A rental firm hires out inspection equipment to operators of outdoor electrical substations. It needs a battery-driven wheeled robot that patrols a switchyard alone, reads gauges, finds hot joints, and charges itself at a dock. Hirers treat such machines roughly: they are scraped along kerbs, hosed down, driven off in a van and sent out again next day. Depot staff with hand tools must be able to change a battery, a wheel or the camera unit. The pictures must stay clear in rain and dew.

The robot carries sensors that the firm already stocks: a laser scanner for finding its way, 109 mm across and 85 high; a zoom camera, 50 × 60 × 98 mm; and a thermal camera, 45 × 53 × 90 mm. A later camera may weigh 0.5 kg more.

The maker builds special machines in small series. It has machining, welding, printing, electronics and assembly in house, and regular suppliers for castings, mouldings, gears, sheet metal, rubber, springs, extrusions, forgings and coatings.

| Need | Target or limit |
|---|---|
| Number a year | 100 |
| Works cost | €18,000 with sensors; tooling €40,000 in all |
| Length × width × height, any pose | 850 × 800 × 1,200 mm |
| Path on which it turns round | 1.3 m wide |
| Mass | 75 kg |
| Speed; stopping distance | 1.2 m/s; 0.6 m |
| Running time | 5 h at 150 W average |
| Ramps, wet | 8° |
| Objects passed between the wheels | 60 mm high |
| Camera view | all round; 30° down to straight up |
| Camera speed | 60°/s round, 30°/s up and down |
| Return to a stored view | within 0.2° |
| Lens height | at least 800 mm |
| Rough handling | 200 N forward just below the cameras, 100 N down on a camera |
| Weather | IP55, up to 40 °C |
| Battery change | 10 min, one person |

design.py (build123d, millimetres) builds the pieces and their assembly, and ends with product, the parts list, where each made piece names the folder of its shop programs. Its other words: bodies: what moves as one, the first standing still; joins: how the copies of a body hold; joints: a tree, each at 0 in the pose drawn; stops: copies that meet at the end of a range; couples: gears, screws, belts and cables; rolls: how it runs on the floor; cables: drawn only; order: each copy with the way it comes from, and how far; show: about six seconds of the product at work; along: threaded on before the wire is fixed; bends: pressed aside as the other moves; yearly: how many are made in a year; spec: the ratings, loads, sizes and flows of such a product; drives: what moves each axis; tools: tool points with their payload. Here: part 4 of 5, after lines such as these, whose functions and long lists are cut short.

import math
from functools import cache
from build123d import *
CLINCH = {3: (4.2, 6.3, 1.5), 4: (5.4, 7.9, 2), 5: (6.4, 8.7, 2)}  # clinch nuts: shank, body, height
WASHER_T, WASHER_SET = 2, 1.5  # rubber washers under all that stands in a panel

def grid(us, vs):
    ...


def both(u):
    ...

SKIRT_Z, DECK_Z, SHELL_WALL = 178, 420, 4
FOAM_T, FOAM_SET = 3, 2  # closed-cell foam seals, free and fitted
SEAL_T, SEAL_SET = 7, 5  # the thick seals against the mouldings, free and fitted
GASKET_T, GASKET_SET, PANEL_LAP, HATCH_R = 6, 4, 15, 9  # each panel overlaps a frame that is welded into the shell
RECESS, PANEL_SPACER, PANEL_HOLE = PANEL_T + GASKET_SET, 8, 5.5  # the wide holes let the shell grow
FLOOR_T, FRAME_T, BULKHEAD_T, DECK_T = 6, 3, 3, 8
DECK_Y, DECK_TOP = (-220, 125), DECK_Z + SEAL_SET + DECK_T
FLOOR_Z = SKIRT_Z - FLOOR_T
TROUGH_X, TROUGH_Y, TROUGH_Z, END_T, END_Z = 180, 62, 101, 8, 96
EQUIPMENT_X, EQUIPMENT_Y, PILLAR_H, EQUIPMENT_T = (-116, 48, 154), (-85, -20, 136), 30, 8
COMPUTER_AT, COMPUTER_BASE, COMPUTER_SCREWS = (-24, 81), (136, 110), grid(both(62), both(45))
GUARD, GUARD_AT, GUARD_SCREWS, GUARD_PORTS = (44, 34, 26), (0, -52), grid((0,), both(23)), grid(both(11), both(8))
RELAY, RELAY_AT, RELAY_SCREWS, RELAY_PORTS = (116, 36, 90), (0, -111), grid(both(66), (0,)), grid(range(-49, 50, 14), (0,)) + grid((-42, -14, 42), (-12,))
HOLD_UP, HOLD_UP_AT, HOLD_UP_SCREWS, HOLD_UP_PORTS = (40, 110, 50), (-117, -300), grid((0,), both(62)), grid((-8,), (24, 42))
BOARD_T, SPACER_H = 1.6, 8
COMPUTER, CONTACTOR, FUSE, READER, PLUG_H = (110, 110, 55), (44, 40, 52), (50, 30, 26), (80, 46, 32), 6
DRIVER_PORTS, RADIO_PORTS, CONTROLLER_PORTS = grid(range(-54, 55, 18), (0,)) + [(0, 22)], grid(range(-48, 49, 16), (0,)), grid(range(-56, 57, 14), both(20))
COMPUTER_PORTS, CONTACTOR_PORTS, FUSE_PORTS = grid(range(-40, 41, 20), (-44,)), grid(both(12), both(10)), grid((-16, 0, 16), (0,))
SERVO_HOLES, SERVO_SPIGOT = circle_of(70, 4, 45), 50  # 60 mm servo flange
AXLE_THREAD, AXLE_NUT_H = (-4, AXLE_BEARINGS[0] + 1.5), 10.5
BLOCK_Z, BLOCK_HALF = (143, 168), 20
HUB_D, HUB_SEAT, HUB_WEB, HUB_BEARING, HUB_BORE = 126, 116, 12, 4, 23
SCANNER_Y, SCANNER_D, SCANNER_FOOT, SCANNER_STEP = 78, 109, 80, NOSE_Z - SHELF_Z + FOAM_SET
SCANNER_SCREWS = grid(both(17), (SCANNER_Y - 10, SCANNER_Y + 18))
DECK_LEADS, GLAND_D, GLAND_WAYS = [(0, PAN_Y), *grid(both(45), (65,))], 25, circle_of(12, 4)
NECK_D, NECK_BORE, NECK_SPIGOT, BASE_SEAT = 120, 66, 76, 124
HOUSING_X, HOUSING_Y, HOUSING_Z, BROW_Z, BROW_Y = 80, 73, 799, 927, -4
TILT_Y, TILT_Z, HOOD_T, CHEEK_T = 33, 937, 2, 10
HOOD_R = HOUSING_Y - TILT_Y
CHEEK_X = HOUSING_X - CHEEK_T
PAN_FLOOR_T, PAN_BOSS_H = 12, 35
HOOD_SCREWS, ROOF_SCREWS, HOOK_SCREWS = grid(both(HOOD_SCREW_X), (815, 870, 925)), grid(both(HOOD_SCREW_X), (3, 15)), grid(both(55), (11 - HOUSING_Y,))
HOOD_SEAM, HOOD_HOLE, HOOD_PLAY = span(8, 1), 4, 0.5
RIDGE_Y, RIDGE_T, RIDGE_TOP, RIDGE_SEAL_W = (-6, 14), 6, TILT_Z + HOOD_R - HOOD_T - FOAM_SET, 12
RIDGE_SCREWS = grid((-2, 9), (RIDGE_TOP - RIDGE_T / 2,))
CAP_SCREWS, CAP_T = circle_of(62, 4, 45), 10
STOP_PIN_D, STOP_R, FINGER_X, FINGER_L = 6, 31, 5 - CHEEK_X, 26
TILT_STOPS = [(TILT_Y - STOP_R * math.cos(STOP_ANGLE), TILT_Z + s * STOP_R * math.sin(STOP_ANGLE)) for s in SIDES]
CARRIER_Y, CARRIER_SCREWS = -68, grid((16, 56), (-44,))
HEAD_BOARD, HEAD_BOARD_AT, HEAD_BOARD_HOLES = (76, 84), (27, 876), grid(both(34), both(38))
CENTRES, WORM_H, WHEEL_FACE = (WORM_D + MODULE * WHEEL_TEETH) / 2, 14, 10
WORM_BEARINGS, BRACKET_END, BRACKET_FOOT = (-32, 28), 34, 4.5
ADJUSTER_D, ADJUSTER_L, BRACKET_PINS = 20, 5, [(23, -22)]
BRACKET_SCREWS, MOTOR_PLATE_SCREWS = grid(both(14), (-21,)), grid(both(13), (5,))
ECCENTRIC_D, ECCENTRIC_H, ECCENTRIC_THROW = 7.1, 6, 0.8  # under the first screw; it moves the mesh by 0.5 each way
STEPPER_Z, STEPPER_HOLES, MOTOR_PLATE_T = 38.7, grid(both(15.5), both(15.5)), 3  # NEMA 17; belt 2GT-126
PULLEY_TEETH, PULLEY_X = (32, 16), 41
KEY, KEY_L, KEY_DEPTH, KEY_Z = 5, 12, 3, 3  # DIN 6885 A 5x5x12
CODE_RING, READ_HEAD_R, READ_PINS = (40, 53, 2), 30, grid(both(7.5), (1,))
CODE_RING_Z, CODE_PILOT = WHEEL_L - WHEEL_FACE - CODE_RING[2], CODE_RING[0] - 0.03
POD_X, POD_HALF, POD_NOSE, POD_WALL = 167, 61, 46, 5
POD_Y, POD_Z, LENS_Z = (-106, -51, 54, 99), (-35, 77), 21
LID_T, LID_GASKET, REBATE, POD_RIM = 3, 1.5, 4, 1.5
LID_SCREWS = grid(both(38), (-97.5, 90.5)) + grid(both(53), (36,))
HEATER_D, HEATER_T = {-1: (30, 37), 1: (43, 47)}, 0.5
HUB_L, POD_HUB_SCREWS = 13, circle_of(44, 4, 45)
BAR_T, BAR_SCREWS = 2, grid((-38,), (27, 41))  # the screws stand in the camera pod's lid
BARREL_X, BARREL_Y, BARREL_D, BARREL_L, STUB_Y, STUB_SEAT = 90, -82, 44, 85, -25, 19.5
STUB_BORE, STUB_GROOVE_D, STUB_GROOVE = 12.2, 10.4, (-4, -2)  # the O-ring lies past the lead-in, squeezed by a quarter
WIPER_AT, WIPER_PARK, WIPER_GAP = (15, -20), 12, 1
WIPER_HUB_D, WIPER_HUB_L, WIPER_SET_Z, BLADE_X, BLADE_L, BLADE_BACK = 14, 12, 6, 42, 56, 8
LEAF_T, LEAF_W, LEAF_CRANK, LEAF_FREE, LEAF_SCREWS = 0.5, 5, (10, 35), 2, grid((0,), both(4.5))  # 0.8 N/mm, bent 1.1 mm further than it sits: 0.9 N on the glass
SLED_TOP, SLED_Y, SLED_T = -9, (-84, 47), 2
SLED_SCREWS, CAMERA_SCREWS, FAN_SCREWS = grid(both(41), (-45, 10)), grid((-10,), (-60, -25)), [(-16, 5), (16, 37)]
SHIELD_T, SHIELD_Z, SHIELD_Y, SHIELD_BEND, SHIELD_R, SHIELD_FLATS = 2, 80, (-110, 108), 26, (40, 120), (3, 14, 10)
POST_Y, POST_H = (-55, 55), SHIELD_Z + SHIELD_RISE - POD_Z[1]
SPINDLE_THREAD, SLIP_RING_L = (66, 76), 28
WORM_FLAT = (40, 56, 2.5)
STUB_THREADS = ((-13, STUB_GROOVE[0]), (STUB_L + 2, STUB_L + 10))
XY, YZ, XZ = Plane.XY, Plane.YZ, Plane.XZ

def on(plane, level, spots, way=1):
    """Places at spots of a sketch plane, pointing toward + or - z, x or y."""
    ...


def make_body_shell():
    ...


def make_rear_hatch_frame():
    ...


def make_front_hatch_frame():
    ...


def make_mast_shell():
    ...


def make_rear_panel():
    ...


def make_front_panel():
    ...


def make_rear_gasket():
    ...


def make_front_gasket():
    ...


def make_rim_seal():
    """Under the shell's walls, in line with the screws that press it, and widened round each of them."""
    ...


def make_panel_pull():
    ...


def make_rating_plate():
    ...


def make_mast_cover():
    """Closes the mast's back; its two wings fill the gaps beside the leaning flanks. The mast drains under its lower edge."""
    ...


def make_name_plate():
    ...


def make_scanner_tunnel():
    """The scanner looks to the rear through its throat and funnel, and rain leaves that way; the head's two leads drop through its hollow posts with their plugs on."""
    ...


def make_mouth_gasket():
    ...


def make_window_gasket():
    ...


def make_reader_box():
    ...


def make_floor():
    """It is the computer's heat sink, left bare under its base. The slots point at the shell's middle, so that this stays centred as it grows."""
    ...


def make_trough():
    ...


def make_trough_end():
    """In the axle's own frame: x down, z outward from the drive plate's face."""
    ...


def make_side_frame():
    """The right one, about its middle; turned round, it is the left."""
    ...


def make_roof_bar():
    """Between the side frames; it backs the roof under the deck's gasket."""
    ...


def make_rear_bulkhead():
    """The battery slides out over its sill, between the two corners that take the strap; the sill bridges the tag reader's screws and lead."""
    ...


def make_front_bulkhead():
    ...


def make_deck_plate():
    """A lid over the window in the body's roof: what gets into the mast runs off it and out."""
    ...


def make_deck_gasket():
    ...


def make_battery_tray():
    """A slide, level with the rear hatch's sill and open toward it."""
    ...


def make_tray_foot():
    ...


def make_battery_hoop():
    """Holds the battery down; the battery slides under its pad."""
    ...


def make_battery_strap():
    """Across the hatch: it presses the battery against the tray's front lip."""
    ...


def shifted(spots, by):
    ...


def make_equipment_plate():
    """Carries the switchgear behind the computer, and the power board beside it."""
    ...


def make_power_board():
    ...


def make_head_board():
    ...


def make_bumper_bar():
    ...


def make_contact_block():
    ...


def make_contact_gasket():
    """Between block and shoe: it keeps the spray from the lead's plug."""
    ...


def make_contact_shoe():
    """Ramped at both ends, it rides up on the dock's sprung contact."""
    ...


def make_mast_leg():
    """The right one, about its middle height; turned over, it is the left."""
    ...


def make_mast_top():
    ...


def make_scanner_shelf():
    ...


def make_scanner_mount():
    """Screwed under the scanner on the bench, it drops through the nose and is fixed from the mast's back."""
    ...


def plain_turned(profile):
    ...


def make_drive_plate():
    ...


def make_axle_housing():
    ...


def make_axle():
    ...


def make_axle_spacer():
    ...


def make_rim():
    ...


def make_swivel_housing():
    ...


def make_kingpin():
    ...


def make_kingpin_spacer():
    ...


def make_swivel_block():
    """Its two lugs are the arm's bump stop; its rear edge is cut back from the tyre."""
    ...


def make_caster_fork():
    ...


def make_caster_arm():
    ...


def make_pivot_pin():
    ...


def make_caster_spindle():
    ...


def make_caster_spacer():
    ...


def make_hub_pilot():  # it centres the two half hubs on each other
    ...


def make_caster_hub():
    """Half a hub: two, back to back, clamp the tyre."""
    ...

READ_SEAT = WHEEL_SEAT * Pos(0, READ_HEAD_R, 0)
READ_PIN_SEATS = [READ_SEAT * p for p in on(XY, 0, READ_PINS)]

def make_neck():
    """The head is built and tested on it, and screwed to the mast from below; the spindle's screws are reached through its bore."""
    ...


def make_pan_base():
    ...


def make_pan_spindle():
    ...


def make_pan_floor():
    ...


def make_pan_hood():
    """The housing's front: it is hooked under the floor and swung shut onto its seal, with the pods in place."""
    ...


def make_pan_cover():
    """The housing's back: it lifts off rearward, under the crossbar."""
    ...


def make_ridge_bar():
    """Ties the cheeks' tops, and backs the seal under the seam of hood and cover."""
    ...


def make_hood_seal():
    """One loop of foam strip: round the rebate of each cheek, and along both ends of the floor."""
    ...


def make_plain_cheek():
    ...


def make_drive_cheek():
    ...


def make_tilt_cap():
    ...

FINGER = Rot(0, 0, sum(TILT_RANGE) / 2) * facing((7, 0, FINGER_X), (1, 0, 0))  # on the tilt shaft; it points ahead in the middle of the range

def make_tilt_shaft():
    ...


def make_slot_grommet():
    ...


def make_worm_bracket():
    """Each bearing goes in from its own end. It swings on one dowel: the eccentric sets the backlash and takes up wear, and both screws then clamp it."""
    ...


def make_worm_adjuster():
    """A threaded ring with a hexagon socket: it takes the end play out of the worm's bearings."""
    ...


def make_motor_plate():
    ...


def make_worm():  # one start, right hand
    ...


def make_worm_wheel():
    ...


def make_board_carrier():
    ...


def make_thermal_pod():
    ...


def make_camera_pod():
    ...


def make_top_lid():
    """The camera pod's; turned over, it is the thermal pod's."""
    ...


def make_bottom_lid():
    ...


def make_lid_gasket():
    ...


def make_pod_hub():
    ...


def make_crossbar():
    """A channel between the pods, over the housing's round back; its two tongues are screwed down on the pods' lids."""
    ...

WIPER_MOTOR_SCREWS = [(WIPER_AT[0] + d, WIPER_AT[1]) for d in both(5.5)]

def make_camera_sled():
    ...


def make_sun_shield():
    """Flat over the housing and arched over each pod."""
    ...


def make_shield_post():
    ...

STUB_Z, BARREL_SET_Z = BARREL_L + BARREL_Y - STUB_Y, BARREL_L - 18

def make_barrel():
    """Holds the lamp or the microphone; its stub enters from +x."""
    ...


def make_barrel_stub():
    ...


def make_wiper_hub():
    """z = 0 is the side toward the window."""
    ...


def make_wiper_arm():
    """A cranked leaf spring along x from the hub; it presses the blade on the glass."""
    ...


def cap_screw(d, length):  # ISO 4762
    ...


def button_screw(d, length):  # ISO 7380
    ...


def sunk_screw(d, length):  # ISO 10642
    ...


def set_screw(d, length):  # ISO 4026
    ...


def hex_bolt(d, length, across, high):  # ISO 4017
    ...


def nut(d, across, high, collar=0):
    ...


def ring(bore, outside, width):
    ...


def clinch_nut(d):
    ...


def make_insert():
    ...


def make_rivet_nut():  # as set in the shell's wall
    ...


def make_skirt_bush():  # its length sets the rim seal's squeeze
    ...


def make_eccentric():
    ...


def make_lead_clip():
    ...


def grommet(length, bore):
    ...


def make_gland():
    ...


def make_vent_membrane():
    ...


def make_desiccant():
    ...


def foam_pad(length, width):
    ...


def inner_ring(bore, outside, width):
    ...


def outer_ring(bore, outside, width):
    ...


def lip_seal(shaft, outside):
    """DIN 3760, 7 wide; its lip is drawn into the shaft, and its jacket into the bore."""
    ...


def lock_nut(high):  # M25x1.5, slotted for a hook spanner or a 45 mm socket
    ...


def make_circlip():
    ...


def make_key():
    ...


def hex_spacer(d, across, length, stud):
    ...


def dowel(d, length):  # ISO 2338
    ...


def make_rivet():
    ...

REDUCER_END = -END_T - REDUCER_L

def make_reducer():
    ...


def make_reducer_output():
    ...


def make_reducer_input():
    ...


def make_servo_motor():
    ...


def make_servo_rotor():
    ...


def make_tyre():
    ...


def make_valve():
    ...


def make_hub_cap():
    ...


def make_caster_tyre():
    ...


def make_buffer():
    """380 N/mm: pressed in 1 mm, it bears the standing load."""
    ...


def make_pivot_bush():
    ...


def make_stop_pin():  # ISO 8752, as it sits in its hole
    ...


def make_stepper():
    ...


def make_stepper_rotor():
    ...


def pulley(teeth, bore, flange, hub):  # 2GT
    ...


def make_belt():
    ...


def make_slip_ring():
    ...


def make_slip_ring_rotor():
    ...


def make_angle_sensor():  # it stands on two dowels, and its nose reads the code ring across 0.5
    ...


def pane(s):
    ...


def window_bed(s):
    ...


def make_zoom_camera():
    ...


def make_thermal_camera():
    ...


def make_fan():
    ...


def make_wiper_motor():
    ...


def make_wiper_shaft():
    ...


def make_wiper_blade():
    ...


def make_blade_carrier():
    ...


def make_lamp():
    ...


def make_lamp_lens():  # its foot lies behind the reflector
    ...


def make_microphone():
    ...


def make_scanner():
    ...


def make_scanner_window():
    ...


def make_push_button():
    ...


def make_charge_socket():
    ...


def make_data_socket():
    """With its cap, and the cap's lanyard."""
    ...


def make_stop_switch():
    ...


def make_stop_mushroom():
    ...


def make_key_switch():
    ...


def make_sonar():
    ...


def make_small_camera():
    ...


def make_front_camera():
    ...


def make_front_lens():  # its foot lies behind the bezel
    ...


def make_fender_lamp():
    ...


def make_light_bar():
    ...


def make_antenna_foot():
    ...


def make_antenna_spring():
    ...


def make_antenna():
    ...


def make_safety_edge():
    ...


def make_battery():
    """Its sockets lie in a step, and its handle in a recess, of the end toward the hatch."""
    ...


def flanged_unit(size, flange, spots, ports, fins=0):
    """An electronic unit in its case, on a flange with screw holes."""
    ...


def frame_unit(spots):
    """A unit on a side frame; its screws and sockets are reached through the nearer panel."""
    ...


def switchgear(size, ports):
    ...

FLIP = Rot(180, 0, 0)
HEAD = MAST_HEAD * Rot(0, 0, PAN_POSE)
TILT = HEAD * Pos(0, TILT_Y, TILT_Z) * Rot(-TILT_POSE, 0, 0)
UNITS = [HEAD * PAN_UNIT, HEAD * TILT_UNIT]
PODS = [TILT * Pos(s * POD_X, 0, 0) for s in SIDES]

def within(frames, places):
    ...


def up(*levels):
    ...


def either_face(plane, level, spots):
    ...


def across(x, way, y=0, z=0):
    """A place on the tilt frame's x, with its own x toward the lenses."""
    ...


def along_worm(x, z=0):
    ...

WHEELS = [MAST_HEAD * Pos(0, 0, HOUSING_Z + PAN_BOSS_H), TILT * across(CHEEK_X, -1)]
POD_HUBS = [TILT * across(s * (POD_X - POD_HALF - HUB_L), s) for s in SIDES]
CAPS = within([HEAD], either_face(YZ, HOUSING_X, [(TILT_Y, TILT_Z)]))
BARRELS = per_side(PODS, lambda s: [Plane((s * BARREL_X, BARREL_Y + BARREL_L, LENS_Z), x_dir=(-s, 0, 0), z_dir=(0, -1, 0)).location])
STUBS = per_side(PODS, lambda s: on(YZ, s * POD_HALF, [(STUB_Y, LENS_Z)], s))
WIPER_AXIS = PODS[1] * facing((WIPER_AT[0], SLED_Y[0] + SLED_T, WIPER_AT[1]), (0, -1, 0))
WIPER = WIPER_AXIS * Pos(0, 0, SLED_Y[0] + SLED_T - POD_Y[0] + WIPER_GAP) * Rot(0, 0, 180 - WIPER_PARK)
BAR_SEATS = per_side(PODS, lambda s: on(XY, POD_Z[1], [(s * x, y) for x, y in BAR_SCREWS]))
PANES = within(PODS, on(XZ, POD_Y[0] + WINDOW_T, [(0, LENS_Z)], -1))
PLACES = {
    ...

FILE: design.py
    "Hood screw": within([HEAD], on(XZ, HOUSING_Y, HOOD_SCREWS) + on(XY, TILT_Z + HOOD_R, ROOF_SCREWS) + on(XY, HOUSING_Z - HOOD_T, HOOK_SCREWS, -1)),
    "Hood seal": [HEAD],
    "Ridge seal": within([HEAD], on(XY, RIDGE_TOP, [(0, sum(HOOD_SEAM) / 2)])),
    "Ridge screw": within([HEAD], either_face(YZ, HOUSING_X, RIDGE_SCREWS)),
    "Carrier screw": within([HEAD], on(XY, HOUSING_Z + PAN_FLOOR_T + 2, CARRIER_SCREWS)),
    "Head board": within([HEAD], on(XZ, CARRIER_Y + 2 + SPACER_H, [HEAD_BOARD_AT])),
    # worm units: pan, then tilt
    **dict.fromkeys(("Worm bracket", "Motor plate"), UNITS),
    "Worm": within(UNITS, along_worm(0)),
    "Worm adjuster": within(UNITS, on(YZ, WORM_BEARINGS[0], [(0, 0)], -1)),
    "Worm wheel": WHEELS,
    "Wheel key": within(WHEELS, up(KEY_Z + KEY_L / 2)),
    "Code ring": within(WHEELS, up(CODE_RING_Z)),
    "Angle sensor": within(UNITS, [READ_SEAT]),
    "Sensor screw": within(UNITS, [READ_SEAT * Pos(0, 0, 4)]),
    "Sensor pin": within(within(UNITS, READ_PIN_SEATS), up(-6)),
    **dict.fromkeys(("Worm bearing inner", "Worm bearing outer"), within(UNITS, along_worm(WORM_BEARINGS[0]) + along_worm(WORM_BEARINGS[1]))),
    "Bracket screw": within(UNITS, on(XY, BRACKET_FOOT - WORM_H, BRACKET_SCREWS[1:])),
    "Eccentric": within(UNITS, on(XY, BRACKET_FOOT - WORM_H, BRACKET_SCREWS[:1])),
    "Eccentric screw": within(UNITS, on(XY, BRACKET_FOOT - WORM_H + ECCENTRIC_H, BRACKET_SCREWS[:1])),
    "Bracket pin": within(UNITS, on(XY, -WORM_H - 6, BRACKET_PINS)),
    "Motor plate screw": within(UNITS, on(YZ, BRACKET_END + MOTOR_PLATE_T, MOTOR_PLATE_SCREWS)),
    **dict.fromkeys(("Stepper", "Stepper rotor"), within(UNITS, along_worm(BRACKET_END, STEPPER_Z))),
    "Stepper screw": within(UNITS, on(YZ, BRACKET_END + MOTOR_PLATE_T, shifted(STEPPER_HOLES, (0, STEPPER_Z)))),
    **dict.fromkeys(("Worm pulley", "Belt"), within(UNITS, along_worm(PULLEY_X))),
    "Motor pulley": within(UNITS, along_worm(PULLEY_X, STEPPER_Z)),
    "Worm pulley screw": within(UNITS, on(XZ, WORM_FLAT[2] + 5, [(PULLEY_X + 12, 0)])),
    "Motor pulley screw": within(UNITS, on(XZ, 2 + 4, [(PULLEY_X + 12, STEPPER_Z)])),
    # tilt
    "Tilt shaft": [TILT * across(0, 1)],
    "Slot grommet": [TILT * across(0, 1)],
    "Tilt finger": [TILT * across(0, 1) * FINGER],
    "Tilt stop": within([HEAD], on(YZ, -CHEEK_X - 6, TILT_STOPS)),
    "Tilt cap": CAPS,
    "Tilt seal": within(CAPS, up(2.5)),
    "Cap screw": within(CAPS, on(XY, CAP_T, CAP_SCREWS)),
    "Pod hub": POD_HUBS,
    "Hub key": within(POD_HUBS, up(HUB_L / 2)),
    "Hub set screw": within(POD_HUBS, on(YZ, 12.5 - KEY_DEPTH + KEY + 12, [(0, HUB_L / 2)])),
    "Pod seal": within(POD_HUBS, up(HUB_L + 1)),
    "Pod screw": within(POD_HUBS, on(XY, 6, POD_HUB_SCREWS, -1)),
    **dict.fromkeys(("Crossbar", "Sun shield"), [TILT]),
    "Crossbar screw": within(BAR_SEATS, up(BAR_T)),
    "Crossbar nut": within(BAR_SEATS, [Pos(0, 0, -LID_T) * FLIP]),
    # pods: thermal, then visible
    **dict.fromkeys(("Thermal pod", "Thermal camera"), PODS[:1]),
    **dict.fromkeys(("Camera pod", "Zoom camera"), PODS[1:]),
    **dict.fromkeys(("Thermal window", "Thermal window bed"), PANES[:1]),
    **dict.fromkeys(("Camera window", "Camera window bed"), PANES[1:]),
    "Bottom lid": within(PODS, up(POD_Z[0])),
    "Top lid": [PODS[0] * Pos(0, 0, POD_Z[1]) * Rot(0, 180, 0), PODS[1] * Pos(0, 0, POD_Z[1] - LID_T)],
    "Bottom gasket": within(PODS, up(POD_Z[0] + REBATE - LID_GASKET)),
    "Top gasket": within(PODS, up(POD_Z[1] - REBATE)),
    "Bottom lid shim": within(PODS, on(XY, POD_Z[0] + REBATE, LID_SCREWS, -1)),
    "Top lid shim": within(PODS, on(XY, POD_Z[1] - REBATE, LID_SCREWS)),
    "Bottom lid screw": within(PODS, on(XY, POD_Z[0], LID_SCREWS, -1)),
    "Top lid screw": within(PODS, on(XY, POD_Z[1], LID_SCREWS)),
    "Camera sled": PODS,
    "Sled nut": within(PODS, on(XY, POD_Z[0] + LID_T + SLED_T, SLED_SCREWS) + on(XZ, SLED_Y[1], FAN_SCREWS, -1)),
    "Sled screw": within(PODS, on(XY, POD_Z[0], SLED_SCREWS, -1)),
    "Camera screw": within(PODS, on(XY, SLED_TOP - SLED_T, CAMERA_SCREWS, -1)),
    "Fan": within(PODS, on(XZ, SLED_Y[1] + SLED_T, [(0, LENS_Z)])),
    "Fan screw": within(PODS, on(XZ, SLED_Y[1] + SLED_T + 10, FAN_SCREWS)),
    "Thermal window heater": [PANES[0] * FLIP],
    "Camera window heater": [PANES[1] * FLIP],
    "Desiccant": within(PODS, [Pos(0, 78, POD_Z[0] + LID_T)]),
    "Shield post": within(PODS, on(XY, POD_Z[1], grid((0,), POST_Y))),
    "Post screw": within(PODS, on(XY, POD_Z[1] - LID_T, grid((0,), POST_Y), -1)),
    "Shield screw": within(PODS, on(XY, POD_Z[1] + POST_H + SHIELD_T, grid((0,), POST_Y))),
    "Barrel": BARRELS,
    "Barrel set screw": within(BARRELS, on(YZ, 15.95 + 6, [(0, BARREL_SET_Z)])),
    "Barrel stub": STUBS,
    "Stub seal": within(STUBS, up(sum(STUB_GROOVE) / 2)),
    "Insert seal": within(BARRELS, up(BARREL_L - 32 + 5)),
    "Stub nut": within(STUBS, [Pos(0, 0, -POD_WALL) * FLIP]),
    "Microphone": within(BARRELS[:1], up(BARREL_L - 32)),
    **dict.fromkeys(("Lamp", "Lamp lens"), within(BARRELS[1:], up(BARREL_L - 32))),
    "Wiper motor": [WIPER_AXIS],
    "Wiper shaft": [WIPER_AXIS * Rot(0, 0, 180 - WIPER_PARK)],
    "Wiper motor screw": within(PODS[1:], on(XZ, SLED_Y[0], WIPER_MOTOR_SCREWS, -1)),
    "Wiper seal": within(PODS[1:], on(XZ, POD_Y[0] + 1, [WIPER_AT], -1)),
    **dict.fromkeys(("Wiper hub", "Wiper arm", "Wiper blade", "Blade carrier"), [WIPER]),
    "Wiper set screw": within([WIPER], on(YZ, -1.5 - 5, [(0, WIPER_SET_Z)], -1)),
    "Leaf screw": within([WIPER], on(XY, WIPER_HUB_L + LEAF_T, LEAF_SCREWS)),
    "Blade screw": within([WIPER], on(XY, BLADE_BACK + LEAF_T, [(BLADE_X, 0)])),
}


def copies(name, piece):
    return [place * piece for place in PLACES[name]]


def o_ring(bore, cord):
    with BuildPart() as part:
        Torus((bore + cord) / 2, cord / 2)
    return part.part


def disc_of(d, thickness):
    return plain_turned([(0, 0), (d, 0), (d, thickness), (0, thickness)])


if __name__ == "__main__":
    assembly = Compound(children=[
        *copies("Floor", make_floor()),  # Floor
        *copies("Trough", make_trough()),  # Trough
        *copies("Trough end", make_trough_end()),  # Trough end
        *copies("Side frame", make_side_frame()),  # Side frame
        *copies("Roof bar", make_roof_bar()),  # Roof bar
        *copies("Rear bulkhead", make_rear_bulkhead()),  # Rear bulkhead
        *copies("Front bulkhead", make_front_bulkhead()),  # Front bulkhead
        *copies("Battery tray", make_battery_tray()),  # Battery tray
        *copies("Battery hoop", make_battery_hoop()),  # Battery hoop
        *copies("Tray foot", make_tray_foot()),  # Tray foot
        *copies("Deck plate", make_deck_plate()),  # Deck plate
        *copies("Deck gasket", make_deck_gasket()),  # Deck gasket
        *copies("Battery strap", make_battery_strap()),  # Battery strap
        *copies("Equipment plate", make_equipment_plate()),  # Equipment plate
        *copies("Bumper bar", make_bumper_bar()),  # Bumper bar
        *copies("Contact block", make_contact_block()),  # Contact block
        *copies("Contact gasket", make_contact_gasket()),  # Contact gasket
        *copies("Contact shoe", make_contact_shoe()),  # Contact shoe
        *copies("Reader box", make_reader_box()),  # Reader box
        *copies("Power board", make_power_board()),  # Power board
        *copies("Head board", make_head_board()),  # Head board
        *copies("Body shell", make_body_shell()),  # Body shell
        *copies("Rear hatch frame", make_rear_hatch_frame()),  # Rear hatch frame
        *copies("Front hatch frame", make_front_hatch_frame()),  # Front hatch frame
        *copies("Rear panel", make_rear_panel()),  # Rear panel
        *copies("Front panel", make_front_panel()),  # Front panel
        *copies("Rear gasket", make_rear_gasket()),  # Rear gasket
        *copies("Front gasket", make_front_gasket()),  # Front gasket
        *copies("Rim seal", make_rim_seal()),  # Rim seal
        *copies("Panel pull", make_panel_pull()),  # Panel pull
        *copies("Rating plate", make_rating_plate()),  # Rating plate
        *copies("Mast shell", make_mast_shell()),  # Mast shell
        *copies("Mast cover", make_mast_cover()),  # Mast cover
        *copies("Name plate", make_name_plate()),  # Name plate
        *copies("Scanner tunnel", make_scanner_tunnel()),  # Scanner tunnel
        *copies("Mouth gasket", make_mouth_gasket()),  # Mouth gasket
        *copies("Window gasket", make_window_gasket()),  # Window gasket
        *copies("Scanner shelf", make_scanner_shelf()),  # Scanner shelf
        *copies("Scanner mount", make_scanner_mount()),  # Scanner mount
        *copies("Mast leg", make_mast_leg()),  # Mast leg
        *copies("Mast top", make_mast_top()),  # Mast top
        *copies("Drive plate", make_drive_plate()),  # Drive plate
        *copies("Axle housing", make_axle_housing()),  # Axle housing
        *copies("Axle", make_axle()),  # Axle
        *copies("Axle spacer", make_axle_spacer()),  # Axle spacer
        *copies("Rim", make_rim()),  # Rim
        *copies("Swivel housing", make_swivel_housing()),  # Swivel housing
        *copies("Kingpin", make_kingpin()),  # Kingpin
        *copies("Kingpin spacer", make_kingpin_spacer()),  # Kingpin spacer
        *copies("Swivel block", make_swivel_block()),  # Swivel block
        *copies("Caster fork", make_caster_fork()),  # Caster fork
        *copies("Caster arm", make_caster_arm()),  # Caster arm
        *copies("Pivot pin", make_pivot_pin()),  # Pivot pin
        *copies("Caster spindle", make_caster_spindle()),  # Caster spindle
        *copies("Caster spacer", make_caster_spacer()),  # Caster spacer
        *copies("Caster hub", make_caster_hub()),  # Caster hub
        *copies("Hub pilot", make_hub_pilot()),  # Hub pilot
        *copies("Pan base", make_pan_base()),  # Pan base
        *copies("Neck", make_neck()),  # Neck
        *copies("Pan spindle", make_pan_spindle()),  # Pan spindle
        *copies("Pan floor", make_pan_floor()),  # Pan floor
        *copies("Plain cheek", make_plain_cheek()),  # Plain cheek
        *copies("Drive cheek", make_drive_cheek()),  # Drive cheek
        *copies("Pan hood", make_pan_hood()),  # Pan hood
        *copies("Pan cover", make_pan_cover()),  # Pan cover
        *copies("Ridge bar", make_ridge_bar()),  # Ridge bar
        *copies("Board carrier", make_board_carrier()),  # Board carrier
        *copies("Worm bracket", make_worm_bracket()),  # Worm bracket
        *copies("Motor plate", make_motor_plate()),  # Motor plate
        *copies("Worm adjuster", make_worm_adjuster()),  # Worm adjuster
        *copies("Tilt shaft", make_tilt_shaft()),  # Tilt shaft
        *copies("Tilt cap", make_tilt_cap()),  # Tilt cap
        *copies("Pod hub", make_pod_hub()),  # Pod hub
        *copies("Crossbar", make_crossbar()),  # Crossbar
        *copies("Sun shield", make_sun_shield()),  # Sun shield
        *copies("Shield post", make_shield_post()),  # Shield post
        *copies("Thermal pod", make_thermal_pod()),  # Thermal pod
        *copies("Camera pod", make_camera_pod()),  # Camera pod
        *copies("Top lid", make_top_lid()),  # Top lid
        *copies("Bottom lid", make_bottom_lid()),  # Bottom lid
        *copies("Top gasket", make_lid_gasket()),  # Top gasket
        *copies("Bottom gasket", make_lid_gasket()),  # Bottom gasket
        *copies("Camera sled", make_camera_sled()),  # Camera sled
        *copies("Barrel", make_barrel()),  # Barrel
        *copies("Barrel stub", make_barrel_stub()),  # Barrel stub
        *copies("Wiper hub", make_wiper_hub()),  # Wiper hub
        *copies("Wiper arm", make_wiper_arm()),  # Wiper arm
        *copies("Reducer", make_reducer()),  # Reducer
        *copies("Reducer output", make_reducer_output()),  # Reducer output
        *copies("Reducer input", make_reducer_input()),  # Reducer input
        *copies("Servo motor", make_servo_motor()),  # Servo motor
        *copies("Servo rotor", make_servo_rotor()),  # Servo rotor
        *copies("Tyre", make_tyre()),  # Tyre
        *copies("Valve", make_valve()),  # Valve
        *copies("Hub cap", make_hub_cap()),  # Hub cap
        *copies("Hood seal", make_hood_seal()),  # Hood seal
        *copies("Ridge seal", foam_pad(2 * CHEEK_X, RIDGE_SEAL_W)),  # Ridge seal
        *copies("Scanner gasket", ring(SCANNER_FOOT, 92, FOAM_T)),  # Scanner gasket
        *copies("Neck gasket", ring(NECK_D - 1, 138, SEAL_T)),  # Neck gasket
        *copies("Drive seal", foam_pad(108, END_T)),  # Drive seal
        *copies("Battery pad", foam_pad(160, 40)),  # Battery pad
        *copies("Control washer", ring(22, 26, WASHER_T)),  # Control washer
        *copies("Antenna washer", ring(16, 23, WASHER_T)),  # Antenna washer
        *copies("Fender washer", ring(12, 20, WASHER_T)),  # Fender washer
        *copies("Sensor washer", ring(18, 24, WASHER_T)),  # Sensor washer
        *copies("Rear panel spacer", ring(4.3, PANEL_SPACER, GASKET_SET)),  # Rear panel spacer
        *copies("Front panel spacer", ring(4.3, PANEL_SPACER, GASKET_SET)),  # Front panel spacer
        *copies("Skirt bush", make_skirt_bush()),  # Skirt bush
        *copies("Eccentric", make_eccentric()),  # Eccentric
        *copies("Bottom lid shim", ring(3.1, 6, REBATE - LID_T)),  # Bottom lid shim
        *copies("Top lid shim", ring(3.1, 6, REBATE - LID_T)),  # Top lid shim
        *copies("Deck spacer", ring(5.3, 10, SHELL_WALL + SEAL_SET)),  # Deck spacer
        *copies("Kingpin collar", ring(12.2, 17, FLOOR_Z - BLOCK_Z[1])),  # Kingpin collar
        *copies("Caster sleeve", ring(12.2, 16, 2 * HUB_BEARING)),  # Caster sleeve
        *copies("Stop pin", make_stop_pin()),  # Stop pin
        *copies("Charge guard", flanged_unit(GUARD, (GUARD[0], 58), GUARD_SCREWS, GUARD_PORTS)),  # Charge guard
        *copies("Floor grommet", grommet(FLOOR_T, 4.1)),  # Floor grommet
        *copies("Bumper grommet", grommet(FLOOR_T, 3.2)),  # Bumper grommet
        *copies("Slot grommet", make_slot_grommet()),  # Slot grommet
        *copies("Lead clip", make_lead_clip()),  # Lead clip
        *copies("Drain valve", grommet(FRAME_T, 1)),  # Drain valve
        *copies("Axle seal", lip_seal(30, 47)),  # Axle seal
        *copies("Circlip", make_circlip()),  # Circlip
        *copies("Pan seal", lip_seal(42, 62)),  # Pan seal
        *copies("Tilt seal", lip_seal(25, 37)),  # Tilt seal
        *copies("Axle nut", lock_nut(AXLE_NUT_H)),  # Axle nut
        *copies("Spindle nut", lock_nut(9)),  # Spindle nut
        *copies("Wheel key", make_key()),  # Wheel key
        *copies("Hub key", make_key()),  # Hub key
        *copies("Pan bearing inner", inner_ring(35, 62, 14)),  # Pan bearing inner
        *copies("Pan bearing outer", outer_ring(35, 62, 14)),  # Pan bearing outer
        *copies("Caster tyre", make_caster_tyre()),  # Caster tyre
        *copies("Buffer", make_buffer()),  # Buffer
        *copies("Pivot bush", make_pivot_bush()),  # Pivot bush
        *copies("Stepper", make_stepper()),  # Stepper
        *copies("Stepper rotor", make_stepper_rotor()),  # Stepper rotor
        *copies("Worm", make_worm()),  # Worm
        *copies("Worm wheel", make_worm_wheel()),  # Worm wheel
        *copies("Worm pulley", pulley(PULLEY_TEETH[0], 6, 25, 16)),  # Worm pulley
        *copies("Motor pulley", pulley(PULLEY_TEETH[1], 5, 13, 13)),  # Motor pulley
        *copies("Belt", make_belt()),  # Belt
        *copies("Slip ring", make_slip_ring()),  # Slip ring
        *copies("Slip ring rotor", make_slip_ring_rotor()),  # Slip ring rotor
        *copies("Code ring", ring(*CODE_RING)),  # Code ring
        *copies("Angle sensor", make_angle_sensor()),  # Angle sensor
        *copies("Zoom camera", make_zoom_camera()),  # Zoom camera
        *copies("Thermal camera", make_thermal_camera()),  # Thermal camera
        *copies("Thermal window", pane(-1)),  # Thermal window
        *copies("Camera window", pane(1)),  # Camera window
        *copies("Thermal window bed", window_bed(-1)),  # Thermal window bed
        *copies("Camera window bed", window_bed(1)),  # Camera window bed
        *copies("Thermal window heater", ring(*HEATER_D[-1], HEATER_T)),  # Thermal window heater
        *copies("Camera window heater", ring(*HEATER_D[1], HEATER_T)),  # Camera window heater
        *copies("Fan", make_fan()),  # Fan
        *copies("Desiccant", make_desiccant()),  # Desiccant
        *copies("Wiper motor", make_wiper_motor()),  # Wiper motor
        *copies("Wiper shaft", make_wiper_shaft()),  # Wiper shaft
        *copies("Wiper blade", make_wiper_blade()),  # Wiper blade
        *copies("Blade carrier", make_blade_carrier()),  # Blade carrier
        *copies("Lamp", make_lamp()),  # Lamp
        *copies("Lamp lens", make_lamp_lens()),  # Lamp lens
        *copies("Microphone", make_microphone()),  # Microphone
        *copies("Scanner", make_scanner()),  # Scanner
        *copies("Scanner window", make_scanner_window()),  # Scanner window
        *copies("Push button", make_push_button()),  # Push button
        *copies("Charge socket", make_charge_socket()),  # Charge socket
        *copies("Data socket", make_data_socket()),  # Data socket
        *copies("Stop switch", make_stop_switch()),  # Stop switch
        *copies("Stop mushroom", make_stop_mushroom()),  # Stop mushroom
        *copies("Key switch", make_key_switch()),  # Key switch
        *copies("Control nut", nut(22, 26, 4)),  # Control nut
        *copies("Antenna foot", make_antenna_foot()),  # Antenna foot
        *copies("Antenna spring", make_antenna_spring()),  # Antenna spring
        *copies("Antenna", make_antenna()),  # Antenna
        *copies("Antenna nut", nut(16, 22, 4)),  # Antenna nut
        *copies("Fender lamp", make_fender_lamp()),  # Fender lamp
        *copies("Lamp nut", nut(12, 17, 4)),  # Lamp nut
        *copies("Light bar", make_light_bar()),  # Light bar
        *copies("Vent membrane", make_vent_membrane()),  # Vent membrane
        *copies("Sonar", make_sonar()),  # Sonar
        *copies("Small camera", make_small_camera()),  # Small camera
        *copies("Front camera", make_front_camera()),  # Front camera
        *copies("Front lens", make_front_lens()),  # Front lens
        *copies("Sensor nut", nut(18, 24, 4)),  # Sensor nut
        *copies("Safety edge", make_safety_edge()),  # Safety edge
        *copies("Battery", make_battery()),  # Battery
        *copies("Computer", flanged_unit(COMPUTER, COMPUTER_BASE, COMPUTER_SCREWS, COMPUTER_PORTS, 11)),  # Computer
        *copies("Servo driver", frame_unit(DRIVER_PORTS)),  # Servo driver
        *copies("Radio", frame_unit(RADIO_PORTS)),  # Radio
        *copies("Motion controller", frame_unit(CONTROLLER_PORTS)),  # Motion controller
        *copies("Contactor", switchgear(CONTACTOR, CONTACTOR_PORTS)),  # Contactor

        *copies("Safety relay", flanged_unit(RELAY, (2 * RELAY_SCREWS[1][0] + 12, RELAY[1]), RELAY_SCREWS, RELAY_PORTS)),  # Safety relay
        *copies("Hold-up module", flanged_unit(HOLD_UP, (HOLD_UP[0], 2 * HOLD_UP_SCREWS[1][1] + 12), HOLD_UP_SCREWS, HOLD_UP_PORTS)),  # Hold-up module
        *copies("Main fuse", switchgear(FUSE, FUSE_PORTS)),  # Main fuse
        *copies("Tag reader", flanged_unit(READER, (108, 46), grid(both(48), (0,)), [])),  # Tag reader
        *copies("Pillar", hex_spacer(4, 7, PILLAR_H, 6)),  # Pillar
        *copies("Board spacer", hex_spacer(3, 5.5, SPACER_H, 6)),  # Board spacer
        *copies("Deck screw", cap_screw(5, 25)),  # Deck screw
        *copies("Spindle screw", sunk_screw(4, 10)),  # Spindle screw
        *copies("Rear panel screw", button_screw(4, 12)),  # Rear panel screw
        *copies("Front panel screw", button_screw(4, 12)),  # Front panel screw
        *copies("Skirt screw", button_screw(4, 25)),  # Skirt screw
        *copies("Clip screw", button_screw(4, 10)),  # Clip screw
        *copies("Cover screw", button_screw(4, 12)),  # Cover screw
        *copies("Bumper screw", cap_screw(5, 10)),  # Bumper screw
        *copies("Bracket screw", cap_screw(5, 10)),  # Bracket screw
        *copies("Eccentric screw", cap_screw(5, 16)),  # Eccentric screw
        *copies("Shelf screw", cap_screw(5, 10)),  # Shelf screw
        *copies("Mount screw", cap_screw(5, 10)),  # Mount screw
        *copies("Edge screw", cap_screw(4, 8)),  # Edge screw
        *copies("Reader screw", cap_screw(4, 8)),  # Reader screw
        *copies("Relay screw", cap_screw(4, 8)),  # Relay screw
        *copies("Computer screw", cap_screw(4, 8)),  # Computer screw
        *copies("Hold-up screw", cap_screw(4, 8)),  # Hold-up screw
        *copies("Unit screw", cap_screw(4, 8)),  # Unit screw
        *copies("Carrier screw", cap_screw(4, 8)),  # Carrier screw
        *copies("Crossbar screw", button_screw(4, 8)),  # Crossbar screw
        *copies("Contact block screw", cap_screw(5, 16)),  # Contact block screw
        *copies("Servo screw", cap_screw(5, 16)),  # Servo screw
        *copies("Contact shoe screw", button_screw(5, 45)),  # Contact shoe screw
        *copies("Reader box screw", cap_screw(4, 10)),  # Reader box screw
        *copies("Equipment screw", cap_screw(4, 10)),  # Equipment screw
        *copies("Scanner screw", cap_screw(4, 10)),  # Scanner screw
        *copies("Tunnel screw", cap_screw(4, 12)),  # Tunnel screw
        *copies("Pillar screw", cap_screw(4, 16)),  # Pillar screw
        *copies("Strap screw", button_screw(5, 10)),  # Strap screw
        *copies("Board screw", cap_screw(3, 6)),  # Board screw
        *copies("Stepper screw", cap_screw(3, 6)),  # Stepper screw
        *copies("Camera screw", cap_screw(3, 6)),  # Camera screw
        *copies("Mast top screw", sunk_screw(5, 16)),  # Mast top screw
        *copies("Swivel screw", sunk_screw(5, 16)),  # Swivel screw
        *copies("Leg screw", cap_screw(5, 12)),  # Leg screw
        *copies("Foot screw", button_screw(4, 12)),  # Foot screw
        *copies("Housing screw", cap_screw(5, 25)),  # Housing screw
        *copies("Drive screw", cap_screw(6, 16)),  # Drive screw
        *copies("Rim screw", cap_screw(6, 16)),  # Rim screw
        *copies("Fork screw", button_screw(5, 12)),  # Fork screw
        *copies("Pivot screw", button_screw(6, 12)),  # Pivot screw
        *copies("Hub screw", cap_screw(4, 20)),  # Hub screw
        *copies("Base screw", cap_screw(5, 14)),  # Base screw
        *copies("Neck screw", cap_screw(6, 16)),  # Neck screw
        *copies("Cheek screw", sunk_screw(4, 16)),  # Cheek screw
        *copies("Ridge screw", sunk_screw(3, 16)),  # Ridge screw
        *copies("Cheek pin", dowel(4, 12)),  # Cheek pin
        *copies("Bracket pin", dowel(3, 12)),  # Bracket pin
        *copies("Sensor pin", dowel(3, 10)),  # Sensor pin
        *copies("Tilt stop", dowel(STOP_PIN_D, 16)),  # Tilt stop
        *copies("Tilt finger", dowel(STOP_PIN_D, FINGER_L)),  # Tilt finger
        *copies("Hood screw", button_screw(3, 8)),  # Hood screw
        *copies("Shield screw", button_screw(4, 8)),  # Shield screw
        *copies("Sensor screw", cap_screw(3, 8)),  # Sensor screw
        *copies("Motor plate screw", cap_screw(3, 10)),  # Motor plate screw
        *copies("Worm pulley screw", set_screw(3, 5)),  # Worm pulley screw
        *copies("Wiper set screw", set_screw(3, 5)),  # Wiper set screw
        *copies("Motor pulley screw", set_screw(3, 4)),  # Motor pulley screw
        *copies("Cap screw", button_screw(4, 16)),  # Cap screw
        *copies("Hub set screw", set_screw(5, 12)),  # Hub set screw
        *copies("Pod screw", cap_screw(4, 12)),  # Pod screw
        *copies("Bottom lid screw", button_screw(3, 10)),  # Bottom lid screw
        *copies("Top lid screw", button_screw(3, 10)),  # Top lid screw
        *copies("Sled screw", button_screw(3, 8)),  # Sled screw
        *copies("Fan screw", cap_screw(3, 16)),  # Fan screw
        *copies("Post screw", button_screw(4, 10)),  # Post screw
        *copies("Barrel set screw", set_screw(4, 6)),  # Barrel set screw
        *copies("Wiper motor screw", cap_screw(2, 5)),  # Wiper motor screw
        *copies("Leaf screw", cap_screw(2, 5)),  # Leaf screw
        *copies("Blade screw", cap_screw(2, 3)),  # Blade screw
        *copies("Sled nut", clinch_nut(3)),  # Sled nut
        *copies("Frame nut", clinch_nut(5)),  # Frame nut
        *copies("Rear panel nut", make_insert()),  # Rear panel nut
        *copies("Front panel nut", make_insert()),  # Front panel nut
        *copies("Skirt nut", make_rivet_nut()),  # Skirt nut
        *copies("Cover nut", clinch_nut(4)),  # Cover nut
        *copies("Unit nut", clinch_nut(4)),  # Unit nut
        *copies("Tunnel nut", clinch_nut(4)),  # Tunnel nut
        *copies("Crossbar nut", clinch_nut(4)),  # Crossbar nut
        *copies("Leg nut", clinch_nut(5)),  # Leg nut
        *copies("Shelf nut", clinch_nut(5)),  # Shelf nut
        *copies("Mount nut", clinch_nut(5)),  # Mount nut
        *copies("Strap nut", clinch_nut(5)),  # Strap nut
        *copies("Plate rivet", make_rivet()),  # Plate rivet
        *copies("Kingpin nut", nut(12, 18, 10.8, 3.6)),  # Kingpin nut
        *copies("Buffer nut", nut(6, 10, 5.2, 1.8)),  # Buffer nut
        *copies("Stub nut", nut(12, 18, 6)),  # Stub nut
        *copies("Gland", make_gland()),  # Gland
        *copies("Board standoff", ring(3, CLINCH[3][0], SPACER_H + 2)),  # Board standoff
        *copies("Pod seal", o_ring(25, 1.5)),  # Pod seal
        *copies("Stub seal", o_ring(10, 1.2)),  # Stub seal
        *copies("Insert seal", o_ring(29, 1.5)),  # Insert seal
        *copies("Slip ring cushion", o_ring(18, 1.5)),  # Slip ring cushion
        *copies("Spindle washer", ring(8.4, 16, 1.6)),  # Spindle washer
        *copies("Spindle bolt", hex_bolt(8, 16, 13, 5.3)),  # Spindle bolt
        *copies("Wiper seal", o_ring(4, 1.5)),  # Wiper seal
        *copies("Axle bearing inner", inner_ring(25, 47, 12)),  # Axle bearing inner
        *copies("Axle bearing outer", outer_ring(25, 47, 12)),  # Axle bearing outer
        *copies("Head bearing inner", inner_ring(25, 47, 12)),  # Head bearing inner
        *copies("Head bearing outer", outer_ring(25, 47, 12)),  # Head bearing outer
        *copies("Swivel bearing inner", inner_ring(12, 32, 10)),  # Swivel bearing inner
        *copies("Swivel bearing outer", outer_ring(12, 32, 10)),  # Swivel bearing outer
        *copies("Caster bearing inner", inner_ring(12, 28, 8)),  # Caster bearing inner
        *copies("Caster bearing outer", outer_ring(12, 28, 8)),  # Caster bearing outer
        *copies("Worm bearing inner", inner_ring(6, 19, 6)),  # Worm bearing inner
        *copies("Worm bearing outer", outer_ring(6, 19, 6)),  # Worm bearing outer
    ])


# ---------------------------------------------------------------- the product

WHITE, BLACK = "white paint", "black paint"


def thread(is_male, d, pitch, start, end):
    return {"male": is_male, "d": d, "pitch": pitch, "from": list(start), "to": list(end)}


def male(d, pitch, start, end):
    return [thread(True, d, pitch, (0, 0, start), (0, 0, end))]


def female(d, pitch, start, end, spots=((0, 0),)):
    return [thread(False, d, pitch, (x, y, start), (x, y, end)) for x, y in spots]


def radial(d, pitch, z, inner, outer):
    return [thread(False, d, pitch, (outer, 0, z), (inner, 0, z))]


def made(folder, material, finish, threads=None):
    return {"folder": folder, "material": material, "finish": finish, **({"threads": threads} if threads else {})}


def unit(name, finish, material, grams, threads=None):
    return {"bought": name, "finish": finish, "material": material, "grams": grams, **({"threads": threads} if threads else {})}


PIECES = {
    "Floor": made("floor", "aluminium 5052-H32", BLACK),
    "Trough": made("trough", "aluminium 5052-H32", BLACK),
    "Trough end": made("trough_end", "aluminium 5052-H32", BLACK),
    "Side frame": made("side_frame", "aluminium 5052-H32", BLACK),
    "Roof bar": made("roof_bar", "aluminium 5052-H32", BLACK),
    "Rear bulkhead": made("rear_bulkhead", "aluminium 5052-H32", BLACK),
    "Front bulkhead": made("front_bulkhead", "aluminium 5052-H32", BLACK),
    "Battery tray": made("battery_tray", "aluminium 5052-H32", BLACK),
    "Battery hoop": made("battery_hoop", "aluminium 5052-H32", BLACK),
    "Tray foot": made("tray_foot", "aluminium 5052-H32", BLACK),
    "Deck plate": made("deck_plate", "aluminium 5052-H32", "aluminium", female(GLAND_D, 1.5, DECK_TOP, DECK_TOP - DECK_T, DECK_LEADS)),
    "Deck gasket": made("deck_gasket", "foam", "black rubber"),
    "Battery strap": made("battery_strap", "aluminium 5052-H32", "aluminium"),
    "Equipment plate": made("equipment_plate", "phenolic laminate", "#8a5a2b plastic"),
    "Bumper bar": made("bumper_bar", "aluminium 5052-H32", BLACK),
    "Contact block": made("contact_block", "phenolic laminate", "#b9a76a plastic"),
    "Contact gasket": made("contact_gasket", "rubber EPDM", "#4f7d4a rubber"),
    "Contact shoe": made("contact_shoe", "copper", "copper"),
    "Reader box": made("reader_box", "PA12", "black plastic"),
    "Power board": made("power_board", "FR4", "green plastic"),
    "Head board": made("head_board", "FR4", "green plastic"),
    "Body shell": made("body_shell", "HDPE", "white plastic"),
    "Rear hatch frame": made("rear_hatch_frame", "HDPE", "white plastic"),
    "Front hatch frame": made("front_hatch_frame", "HDPE", "white plastic"),
    "Rear panel": made("rear_panel", "aluminium 5052-H32", WHITE),
    "Front panel": made("front_panel", "aluminium 5052-H32", WHITE),
    "Rear gasket": made("rear_gasket", "foam", "black rubber"),
    "Front gasket": made("front_gasket", "foam", "black rubber"),
    "Rim seal": made("rim_seal", "foam", "black rubber"),
    "Panel pull": made("panel_pull", "PA12", WHITE),
    "Rating plate": made("rating_plate", "stainless steel 304", "stainless steel"),
    "Mast shell": made("mast_shell", "HDPE", "white plastic"),
    "Mast cover": made("mast_cover", "aluminium 5052-H32", WHITE),
    "Name plate": made("name_plate", "aluminium 5052-H32", WHITE),
    "Scanner tunnel": made("scanner_tunnel", "PA12", "white plastic"),
    "Mouth gasket": made("mouth_gasket", "foam", "light grey rubber"),
    "Window gasket": made("window_gasket", "foam", "black rubber"),
    "Scanner shelf": made("scanner_shelf", "aluminium 5052-H32", "aluminium"),
    "Scanner mount": made("scanner_mount", "aluminium 5052-H32", "aluminium"),
    "Mast leg": made("mast_leg", "aluminium 5052-H32", "aluminium"),
    "Mast top": made("mast_top", "aluminium 5052-H32", "aluminium"),
    "Drive plate": made("drive_plate", "aluminium 6061-T6", BLACK),
    "Axle housing": made("axle_housing", "aluminium 6061-T6", BLACK),
    "Axle": made("axle", "stainless steel 303", "stainless steel", male(25, 1.5, *AXLE_THREAD)),
    "Axle spacer": made("axle_spacer", "stainless steel 303", "stainless steel"),
    "Rim": made("rim", "aluminium 6061-T6", "light grey paint"),
    "Swivel housing": made("swivel_housing", "aluminium 6061-T6", "aluminium"),
    "Kingpin": made("kingpin", "alloy steel 42CrMo4", "zinc steel"),
    "Kingpin spacer": made("kingpin_spacer", "stainless steel 303", "stainless steel"),
    "Swivel block": made("swivel_block", "aluminium 6061-T6", BLACK),
    "Caster fork": made("caster_fork", "structural steel S355", BLACK),
    "Caster arm": made("caster_arm", "structural steel S355", BLACK),
    "Pivot pin": made("pivot_pin", "stainless steel 303", "stainless steel"),
    "Caster spindle": made("caster_spindle", "stainless steel 303", "stainless steel"),
    "Caster spacer": made("caster_spacer", "aluminium 6061-T6", BLACK),
    "Caster hub": made("caster_hub", "aluminium 6061-T6", WHITE),
    "Hub pilot": made("hub_pilot", "aluminium 6061-T6", "aluminium"),
    "Pan base": made("pan_base", "aluminium 6061-T6", "dark grey paint"),
    "Neck": made("neck", "aluminium 6061-T6", "dark grey paint"),
    "Pan spindle": made("pan_spindle", "stainless steel 303", "stainless steel", male(25, 1.5, *SPINDLE_THREAD)),
    "Pan floor": made("pan_floor", "aluminium 6061-T6", WHITE),
    "Plain cheek": made("plain_cheek", "aluminium 6061-T6", WHITE),
    "Drive cheek": made("drive_cheek", "aluminium 6061-T6", WHITE),
    "Pan hood": made("pan_hood", "aluminium 5052-H32", WHITE),
    "Pan cover": made("pan_cover", "aluminium 5052-H32", WHITE),
    "Ridge bar": made("ridge_bar", "aluminium 5052-H32", "aluminium"),
    "Board carrier": made("board_carrier", "aluminium 5052-H32", "aluminium"),
    "Worm bracket": made("worm_bracket", "aluminium 6061-T6", "aluminium", [thread(False, ADJUSTER_D, 1, (WORM_BEARINGS[0] - ADJUSTER_L, 0, 0), (WORM_BEARINGS[0] + 0.5, 0, 0))]),
    "Motor plate": made("motor_plate", "aluminium 5052-H32", "aluminium"),
    "Worm adjuster": made("worm_adjuster", "stainless steel 303", "stainless steel", male(ADJUSTER_D, 1, 0, ADJUSTER_L)),
    "Tilt shaft": made("tilt_shaft", "stainless steel 303", "stainless steel"),
    "Tilt cap": made("tilt_cap", "aluminium 6061-T6", WHITE),
    "Pod hub": made("pod_hub", "aluminium 6061-T6", WHITE),
    "Crossbar": made("crossbar", "aluminium 5052-H32", WHITE),
    "Sun shield": made("sun_shield", "aluminium 5052-H32", WHITE),
    "Shield post": made("shield_post", "aluminium 6061-T6", WHITE),
    "Thermal pod": made("thermal_pod", "aluminium 6063-T6", WHITE),
    "Camera pod": made("camera_pod", "aluminium 6063-T6", WHITE),
    "Top lid": made("top_lid", "aluminium 5052-H32", WHITE),
    "Bottom lid": made("bottom_lid", "aluminium 5052-H32", WHITE),
    "Top gasket": made("lid_gasket", "foam", "black rubber"),
    "Bottom gasket": made("lid_gasket", "foam", "black rubber"),
    "Camera sled": made("camera_sled", "aluminium 5052-H32", "aluminium"),
    "Barrel": made("barrel", "aluminium 6061-T6", WHITE, radial(12, 1, STUB_Z, 7, STUB_SEAT)),
    "Barrel stub": made("barrel_stub", "aluminium 6061-T6", WHITE, male(12, 1, *STUB_THREADS[0]) + male(12, 1, *STUB_THREADS[1])),
    "Wiper hub": made("wiper_hub", "aluminium 6061-T6", BLACK),
    "Wiper arm": {**made("wiper_arm", "stainless spring steel 301", BLACK), "flexible": True},
    "Reducer": unit("planetary reducer 60 mm frame, 35:1, 14 mm keyed shaft, 44 N m", "aluminium", "steel", 850, female(5, 0.8, -END_T, -END_T - 12, SERVO_HOLES) + female(5, 0.8, REDUCER_END, REDUCER_END + 12, SERVO_HOLES)),
    "Reducer output": unit("planetary reducer 60 mm frame, 35:1, 14 mm keyed shaft, 44 N m", "steel", "steel", 280),
    "Reducer input": unit("planetary reducer 60 mm frame, 35:1, 14 mm keyed shaft, 44 N m", "steel", "steel", 90),
    "Servo motor": unit("servo motor 60 mm frame, 24 V 200 W 3000 rpm, IP65, with encoder and spring-applied brake", "black paint", "aluminium", 950),
    "Servo rotor": unit("servo motor 60 mm frame, 24 V 200 W 3000 rpm, IP65, with encoder and spring-applied brake", "steel", "steel", 350),
    "Tyre": unit("pneumatic tyre 270 x 56, ribbed", "black rubber", "rubber NR", 750),
    "Valve": unit("snap-in tyre valve 8.3 mm", "black rubber", "rubber EPDM", 6),
    "Hub cap": unit("push-in cap 30 mm", "light grey plastic", "TPE", 4),
    "Hood seal": unit("self-adhesive closed-cell EPDM foam strip 3 x 3, 1.2 m", "black rubber", "foam", 2),
    "Ridge seal": unit("self-adhesive closed-cell EPDM foam strip 12 x 3, 140 mm", "light grey rubber", "foam", 1),
    "Scanner gasket": unit("closed-cell EPDM foam ring 80 x 92 x 3", "black rubber", "foam", 1),
    "Neck gasket": unit("closed-cell EPDM foam ring 119 x 138 x 7", "black rubber", "foam", 4),
    "Drive seal": unit("self-adhesive closed-cell EPDM foam strip 8 x 3, 108 mm", "black rubber", "foam", 0.5),
    "Battery pad": unit("self-adhesive EPDM foam pad 160 x 40 x 3, with a sliding face", "black rubber", "foam", 4),
    "Control washer": unit("rubber sealing washer 22 x 26 x 2", "black rubber", "rubber EPDM", 0.2),
    "Antenna washer": unit("rubber sealing washer 16 x 23 x 2", "black rubber", "rubber EPDM", 0.3),
    "Fender washer": unit("rubber sealing washer 12 x 20 x 2", "black rubber", "rubber EPDM", 0.2),
    "Sensor washer": unit("rubber sealing washer 18 x 24 x 2", "black rubber", "rubber EPDM", 0.2),
    "Rear panel spacer": unit("spacer 4.3 x 8 x 4", "stainless steel", "stainless steel 304", 1.1),
    "Front panel spacer": unit("spacer 4.3 x 8 x 4", "stainless steel", "stainless steel 304", 1.1),
    "Skirt bush": unit("flanged spacer 4.3 x 7 x 10, flange 13 x 1.5", "stainless steel", "stainless steel 304", 3.3),
    "Eccentric": unit("eccentric spacer for M5, 6 high, 0.8 off centre, 10 across flats", "stainless steel", "stainless steel 304", 3.5),
    "Bottom lid shim": unit("shim ring 3.1 x 6 x 1", "stainless steel", "stainless steel 304", 0.2),
    "Top lid shim": unit("shim ring 3.1 x 6 x 1", "stainless steel", "stainless steel 304", 0.2),
    "Deck spacer": unit("spacer 5.3 x 10 x 9", "stainless steel", "stainless steel 304", 4),
    "Kingpin collar": unit("spacer 12.2 x 17 x 4", "stainless steel", "stainless steel 304", 3.5),
    "Caster sleeve": unit("bearing spacer 12.2 x 16 x 8, ground", "stainless steel", "stainless steel 304", 5),
    "Stop pin": unit("slotted spring pin ISO 8752 6 x 70", "stainless steel", "stainless spring steel 301", 10),
    "Charge guard": unit("charge guard: ideal diode 30 V 15 A, with 15 A fuse", "black plastic", "PA6-GF30", 70),
    "Floor grommet": unit("slit push-in cable sleeve 12 x 6, for 4 mm cable", "black rubber", "rubber EPDM", 1),
    "Bumper grommet": unit("slit push-in cable sleeve 12 x 6, for 3 mm cable", "black rubber", "rubber EPDM", 1),
    "Slot grommet": unit("oblong push-in grommet 32 x 12", "black rubber", "rubber EPDM", 1),
    "Lead clip": unit("screw-on cable clip for 3 mm cable, M4", "black plastic", "PA6", 1.5, female(4, 0.7, 0, 9)),
    "Drain valve": unit("push-in one-way drain valve 12 mm", "black rubber", "rubber EPDM", 1),
    "Axle seal": unit("shaft seal 30x47x7", "black rubber", "rubber NBR", 10),
    "Circlip": unit("internal circlip DIN 472 47x1.75", "blackened steel", "spring steel", 6),
    "Pan seal": unit("shaft seal 42x62x7", "black rubber", "rubber NBR", 16),
    "Tilt seal": unit("shaft seal 25x37x7", "black rubber", "rubber NBR", 7),
    "Axle nut": unit("self-locking slotted nut GUK M25x1.5, with nylon insert", "steel", "steel", 38, female(25, 1.5, 0, AXLE_NUT_H)),
    "Spindle nut": unit("lock nut KMK5, M25x1.5, with locking screw", "steel", "steel", 35, female(25, 1.5, 0, 9)),
    "Wheel key": unit("parallel key DIN 6885 A 5x5x12", "steel", "steel", 2),
    "Hub key": unit("parallel key DIN 6885 A 5x5x12", "steel", "steel", 2),
    "Pan bearing inner": unit("ball bearing 6007-2RS, 35x62x14", "steel", "steel", 55),
    "Pan bearing outer": unit("ball bearing 6007-2RS, 35x62x14", "steel", "steel", 100),
    "Caster tyre": unit("solid tyre 150 x 46 for split hubs", "black rubber", "rubber NR", 330),
    "Buffer": unit("polyurethane buffer 22 x 30, 90 Shore A, M6 stud", "black rubber", "TPU", 22, male(6, 1, 0, -13)),
    "Pivot bush": unit("flanged plain bush 10x12x5", "bronze", "phosphor bronze", 2),
    "Stepper": unit("stepper motor NEMA 17, 24 V 1.5 A 0.4 N m, with encoder", "black paint", "steel", 260, female(3, 0.5, 0, -4.5, STEPPER_HOLES)),
    "Stepper rotor": unit("stepper motor NEMA 17, 24 V 1.5 A 0.4 N m, with encoder", "steel", "steel", 70),
    "Worm": unit("hardened and ground worm shaft, module 1, one start, pitch diameter 16", "steel", "alloy steel 42CrMo4", 70),
    "Worm wheel": unit("throated worm wheel, module 1, 60 teeth, 12 N m, bore 25 with keyway, lapped to its worm", "bronze", "phosphor bronze", 260),
    "Worm pulley": unit("timing pulley 2GT, 32 teeth, bore 6", "aluminium", "aluminium", 11, radial(3, 0.5, 12, 3, 8)),
    "Motor pulley": unit("timing pulley 2GT, 16 teeth, bore 5", "aluminium", "aluminium", 4, radial(3, 0.5, 12, 2.5, 6.5)),
    "Belt": unit("timing belt 2GT-126, 6 wide", "black rubber", "rubber CR", 1),
    "Slip ring": unit("capsule slip ring 22 mm, 18 circuits, 5 A power and Ethernet", "black plastic", "PA6", 25),
    "Slip ring rotor": unit("capsule slip ring 22 mm, 18 circuits, 5 A power and Ethernet", "black plastic", "PA6", 5),
    "Code ring": unit("magnetic code ring 40 x 53 x 2 on a steel carrier", "blackened steel", "stainless steel 430", 12),
    "Angle sensor": unit("read head of an absolute magnetic encoder, 14 bit, 5 V, PWM output", "black plastic", "PA6", 3),
    "Zoom camera": unit("network zoom camera block, 1080p 30x, 12 V 6 W", "black paint", "aluminium", 300, female(3, 0.5, SLED_TOP, SLED_TOP + 6, CAMERA_SCREWS)),
    "Thermal camera": unit("network thermal imager 640x512, 25 mm lens, 12 V 4 W", "black paint", "aluminium", 280, female(3, 0.5, SLED_TOP, SLED_TOP + 6, CAMERA_SCREWS)),
    "Thermal window": unit("germanium window 42 x 2, carbon coated", "#1d0f1c plastic", "glass", 15),
    "Camera window": unit("heated glass window 51 x 2, with ITO film and contact ring with thermostat, 12 V 3 W", "#101114 plastic", "glass", 10),
    "Camera window heater": unit("heated glass window 51 x 2, with ITO film and contact ring with thermostat, 12 V 3 W", "#b5651d plastic", "PET", 0.3),
    "Thermal window heater": unit("self-adhesive self-limiting PTC demister ring 30 x 37, 12 V 3 W", "#b5651d plastic", "PET", 0.5),
    "Thermal window bed": unit("neutral-cure silicone sealant, 0.8 ml", "black rubber", "silicone", 1),
    "Camera window bed": unit("neutral-cure silicone sealant, 1 ml", "black rubber", "silicone", 1),
    "Fan": unit("fan 40x40x10, 12 V 0.8 W", "black plastic", "PBT-GF30", 14),
    "Desiccant": unit("self-adhesive silica gel cartridge 44 x 20 x 12", "white plastic", "PC", 10),
    "Wiper motor": unit("DC gear motor 16 mm, 24 V 2 W, 0.3 N m, with park switch, pulse sensor and long shaft", "steel", "steel", 35, female(2, 0.4, 0, -4, grid(both(5.5), (0,)))),
    "Wiper shaft": unit("DC gear motor 16 mm, 24 V 2 W, 0.3 N m, with park switch, pulse sensor and long shaft", "steel", "steel", 5),
    "Wiper blade": unit("wiper blade 56 mm, rubber in its carrier", "black rubber", "rubber EPDM", 1),
    "Blade carrier": unit("wiper blade 56 mm, rubber in its carrier", "black paint", "aluminium", 3, female(2, 0.4, BLADE_BACK, 5, [(BLADE_X, 0)])),
    "Lamp": unit("LED spot lamp insert 32 mm, 12 V 5 W", "black paint", "aluminium", 40),
    "Lamp lens": unit("LED spot lamp insert 32 mm, 12 V 5 W", "chrome", "acrylic", 3),
    "Microphone": unit("weatherproof microphone insert 32 mm, 12 V 0.3 W", "aluminium", "aluminium", 50),
    "Scanner": unit("laser scanner, 16 lines, 360 degrees, 12 V 9 W", "aluminium", "aluminium", 800, female(4, 0.7, 0, 9, shifted(SCANNER_SCREWS, (0, -SCANNER_Y)))),
    "Scanner window": unit("laser scanner, 16 lines, 360 degrees, 12 V 9 W", "#0f2230 plastic", "PC", 70),
    "Push button": unit("flush push button 22 mm, 24 V 3 A, one make and one break contact, IP67", "stainless steel", "stainless steel 304", 30, male(22, 1, 0, -16)),
    "Charge socket": unit("charging socket 22 mm, 29 V 10 A, with cap", "black plastic", "PA6", 25, male(22, 1, 0, -16)),
    "Data socket": unit("RJ45 panel socket 22 mm, with cap", "black plastic", "PA6", 22, male(22, 1, 0, -16)),
    "Stop switch": unit("emergency stop button 22 mm, three normally closed contacts, twist release", "dark grey plastic", "PA6", 45, male(22, 1, 0, -16)),
    "Stop mushroom": unit("emergency stop button 22 mm, three normally closed contacts, twist release", "#c0281e plastic", "PA6", 12),
    "Key switch": unit("key switch 22 mm, two poles, 24 V 10 A", "dark grey plastic", "zinc", 45, male(22, 1, 0, -16)),
    "Control nut": unit("panel nut M22x1", "steel", "brass", 6, female(22, 1, 0, 4)),
    "Antenna foot": unit("fibreglass antenna 5.8 GHz on spring base, N type", "stainless steel", "brass", 45, male(16, 1, 0, -20)),
    "Antenna spring": unit("fibreglass antenna 5.8 GHz on spring base, N type", "black paint", "steel", 170),
    "Antenna": unit("fibreglass antenna 5.8 GHz on spring base, N type", "#66757f plastic", "PA6-GF30", 130),
    "Antenna nut": unit("panel nut M16x1", "steel", "brass", 7, female(16, 1, 0, 4)),
    "Fender lamp": unit("LED marker lamp 12 V 1 W, M12 stem", "#3a3535 plastic", "PC", 15, male(12, 1, 0, -14)),
    "Lamp nut": unit("panel nut M12x1", "steel", "brass", 4, female(12, 1, 0, 4)),
    "Light bar": unit("LED status bar 160 mm, 12 V 2 W", "#6b6b68 plastic", "PC", 45),
    "Vent membrane": unit("self-adhesive vent membrane 40 x 14, IP67", "dark grey plastic", "PET", 0.2),
    "Sonar": unit("ultrasonic sensor M18, 12 V 0.5 W, with distance output and normally closed output", "grey plastic", "PBT-GF30", 25, male(18, 1, 0, -24)),
    "Small camera": unit("panel camera M18, 12 V 1 W", "#22303a plastic", "aluminium", 35, male(18, 1, 0, -24)),
    "Front camera": unit("flush panel camera M18, 12 V 1 W", WHITE, "aluminium", 25, male(18, 1, 0, -24)),
    "Front lens": unit("flush panel camera M18, 12 V 1 W", "#1f4f73 plastic", "glass", 1),
    "Sensor nut": unit("panel nut M18x1", "steel", "brass", 6, female(18, 1, 0, 4)),
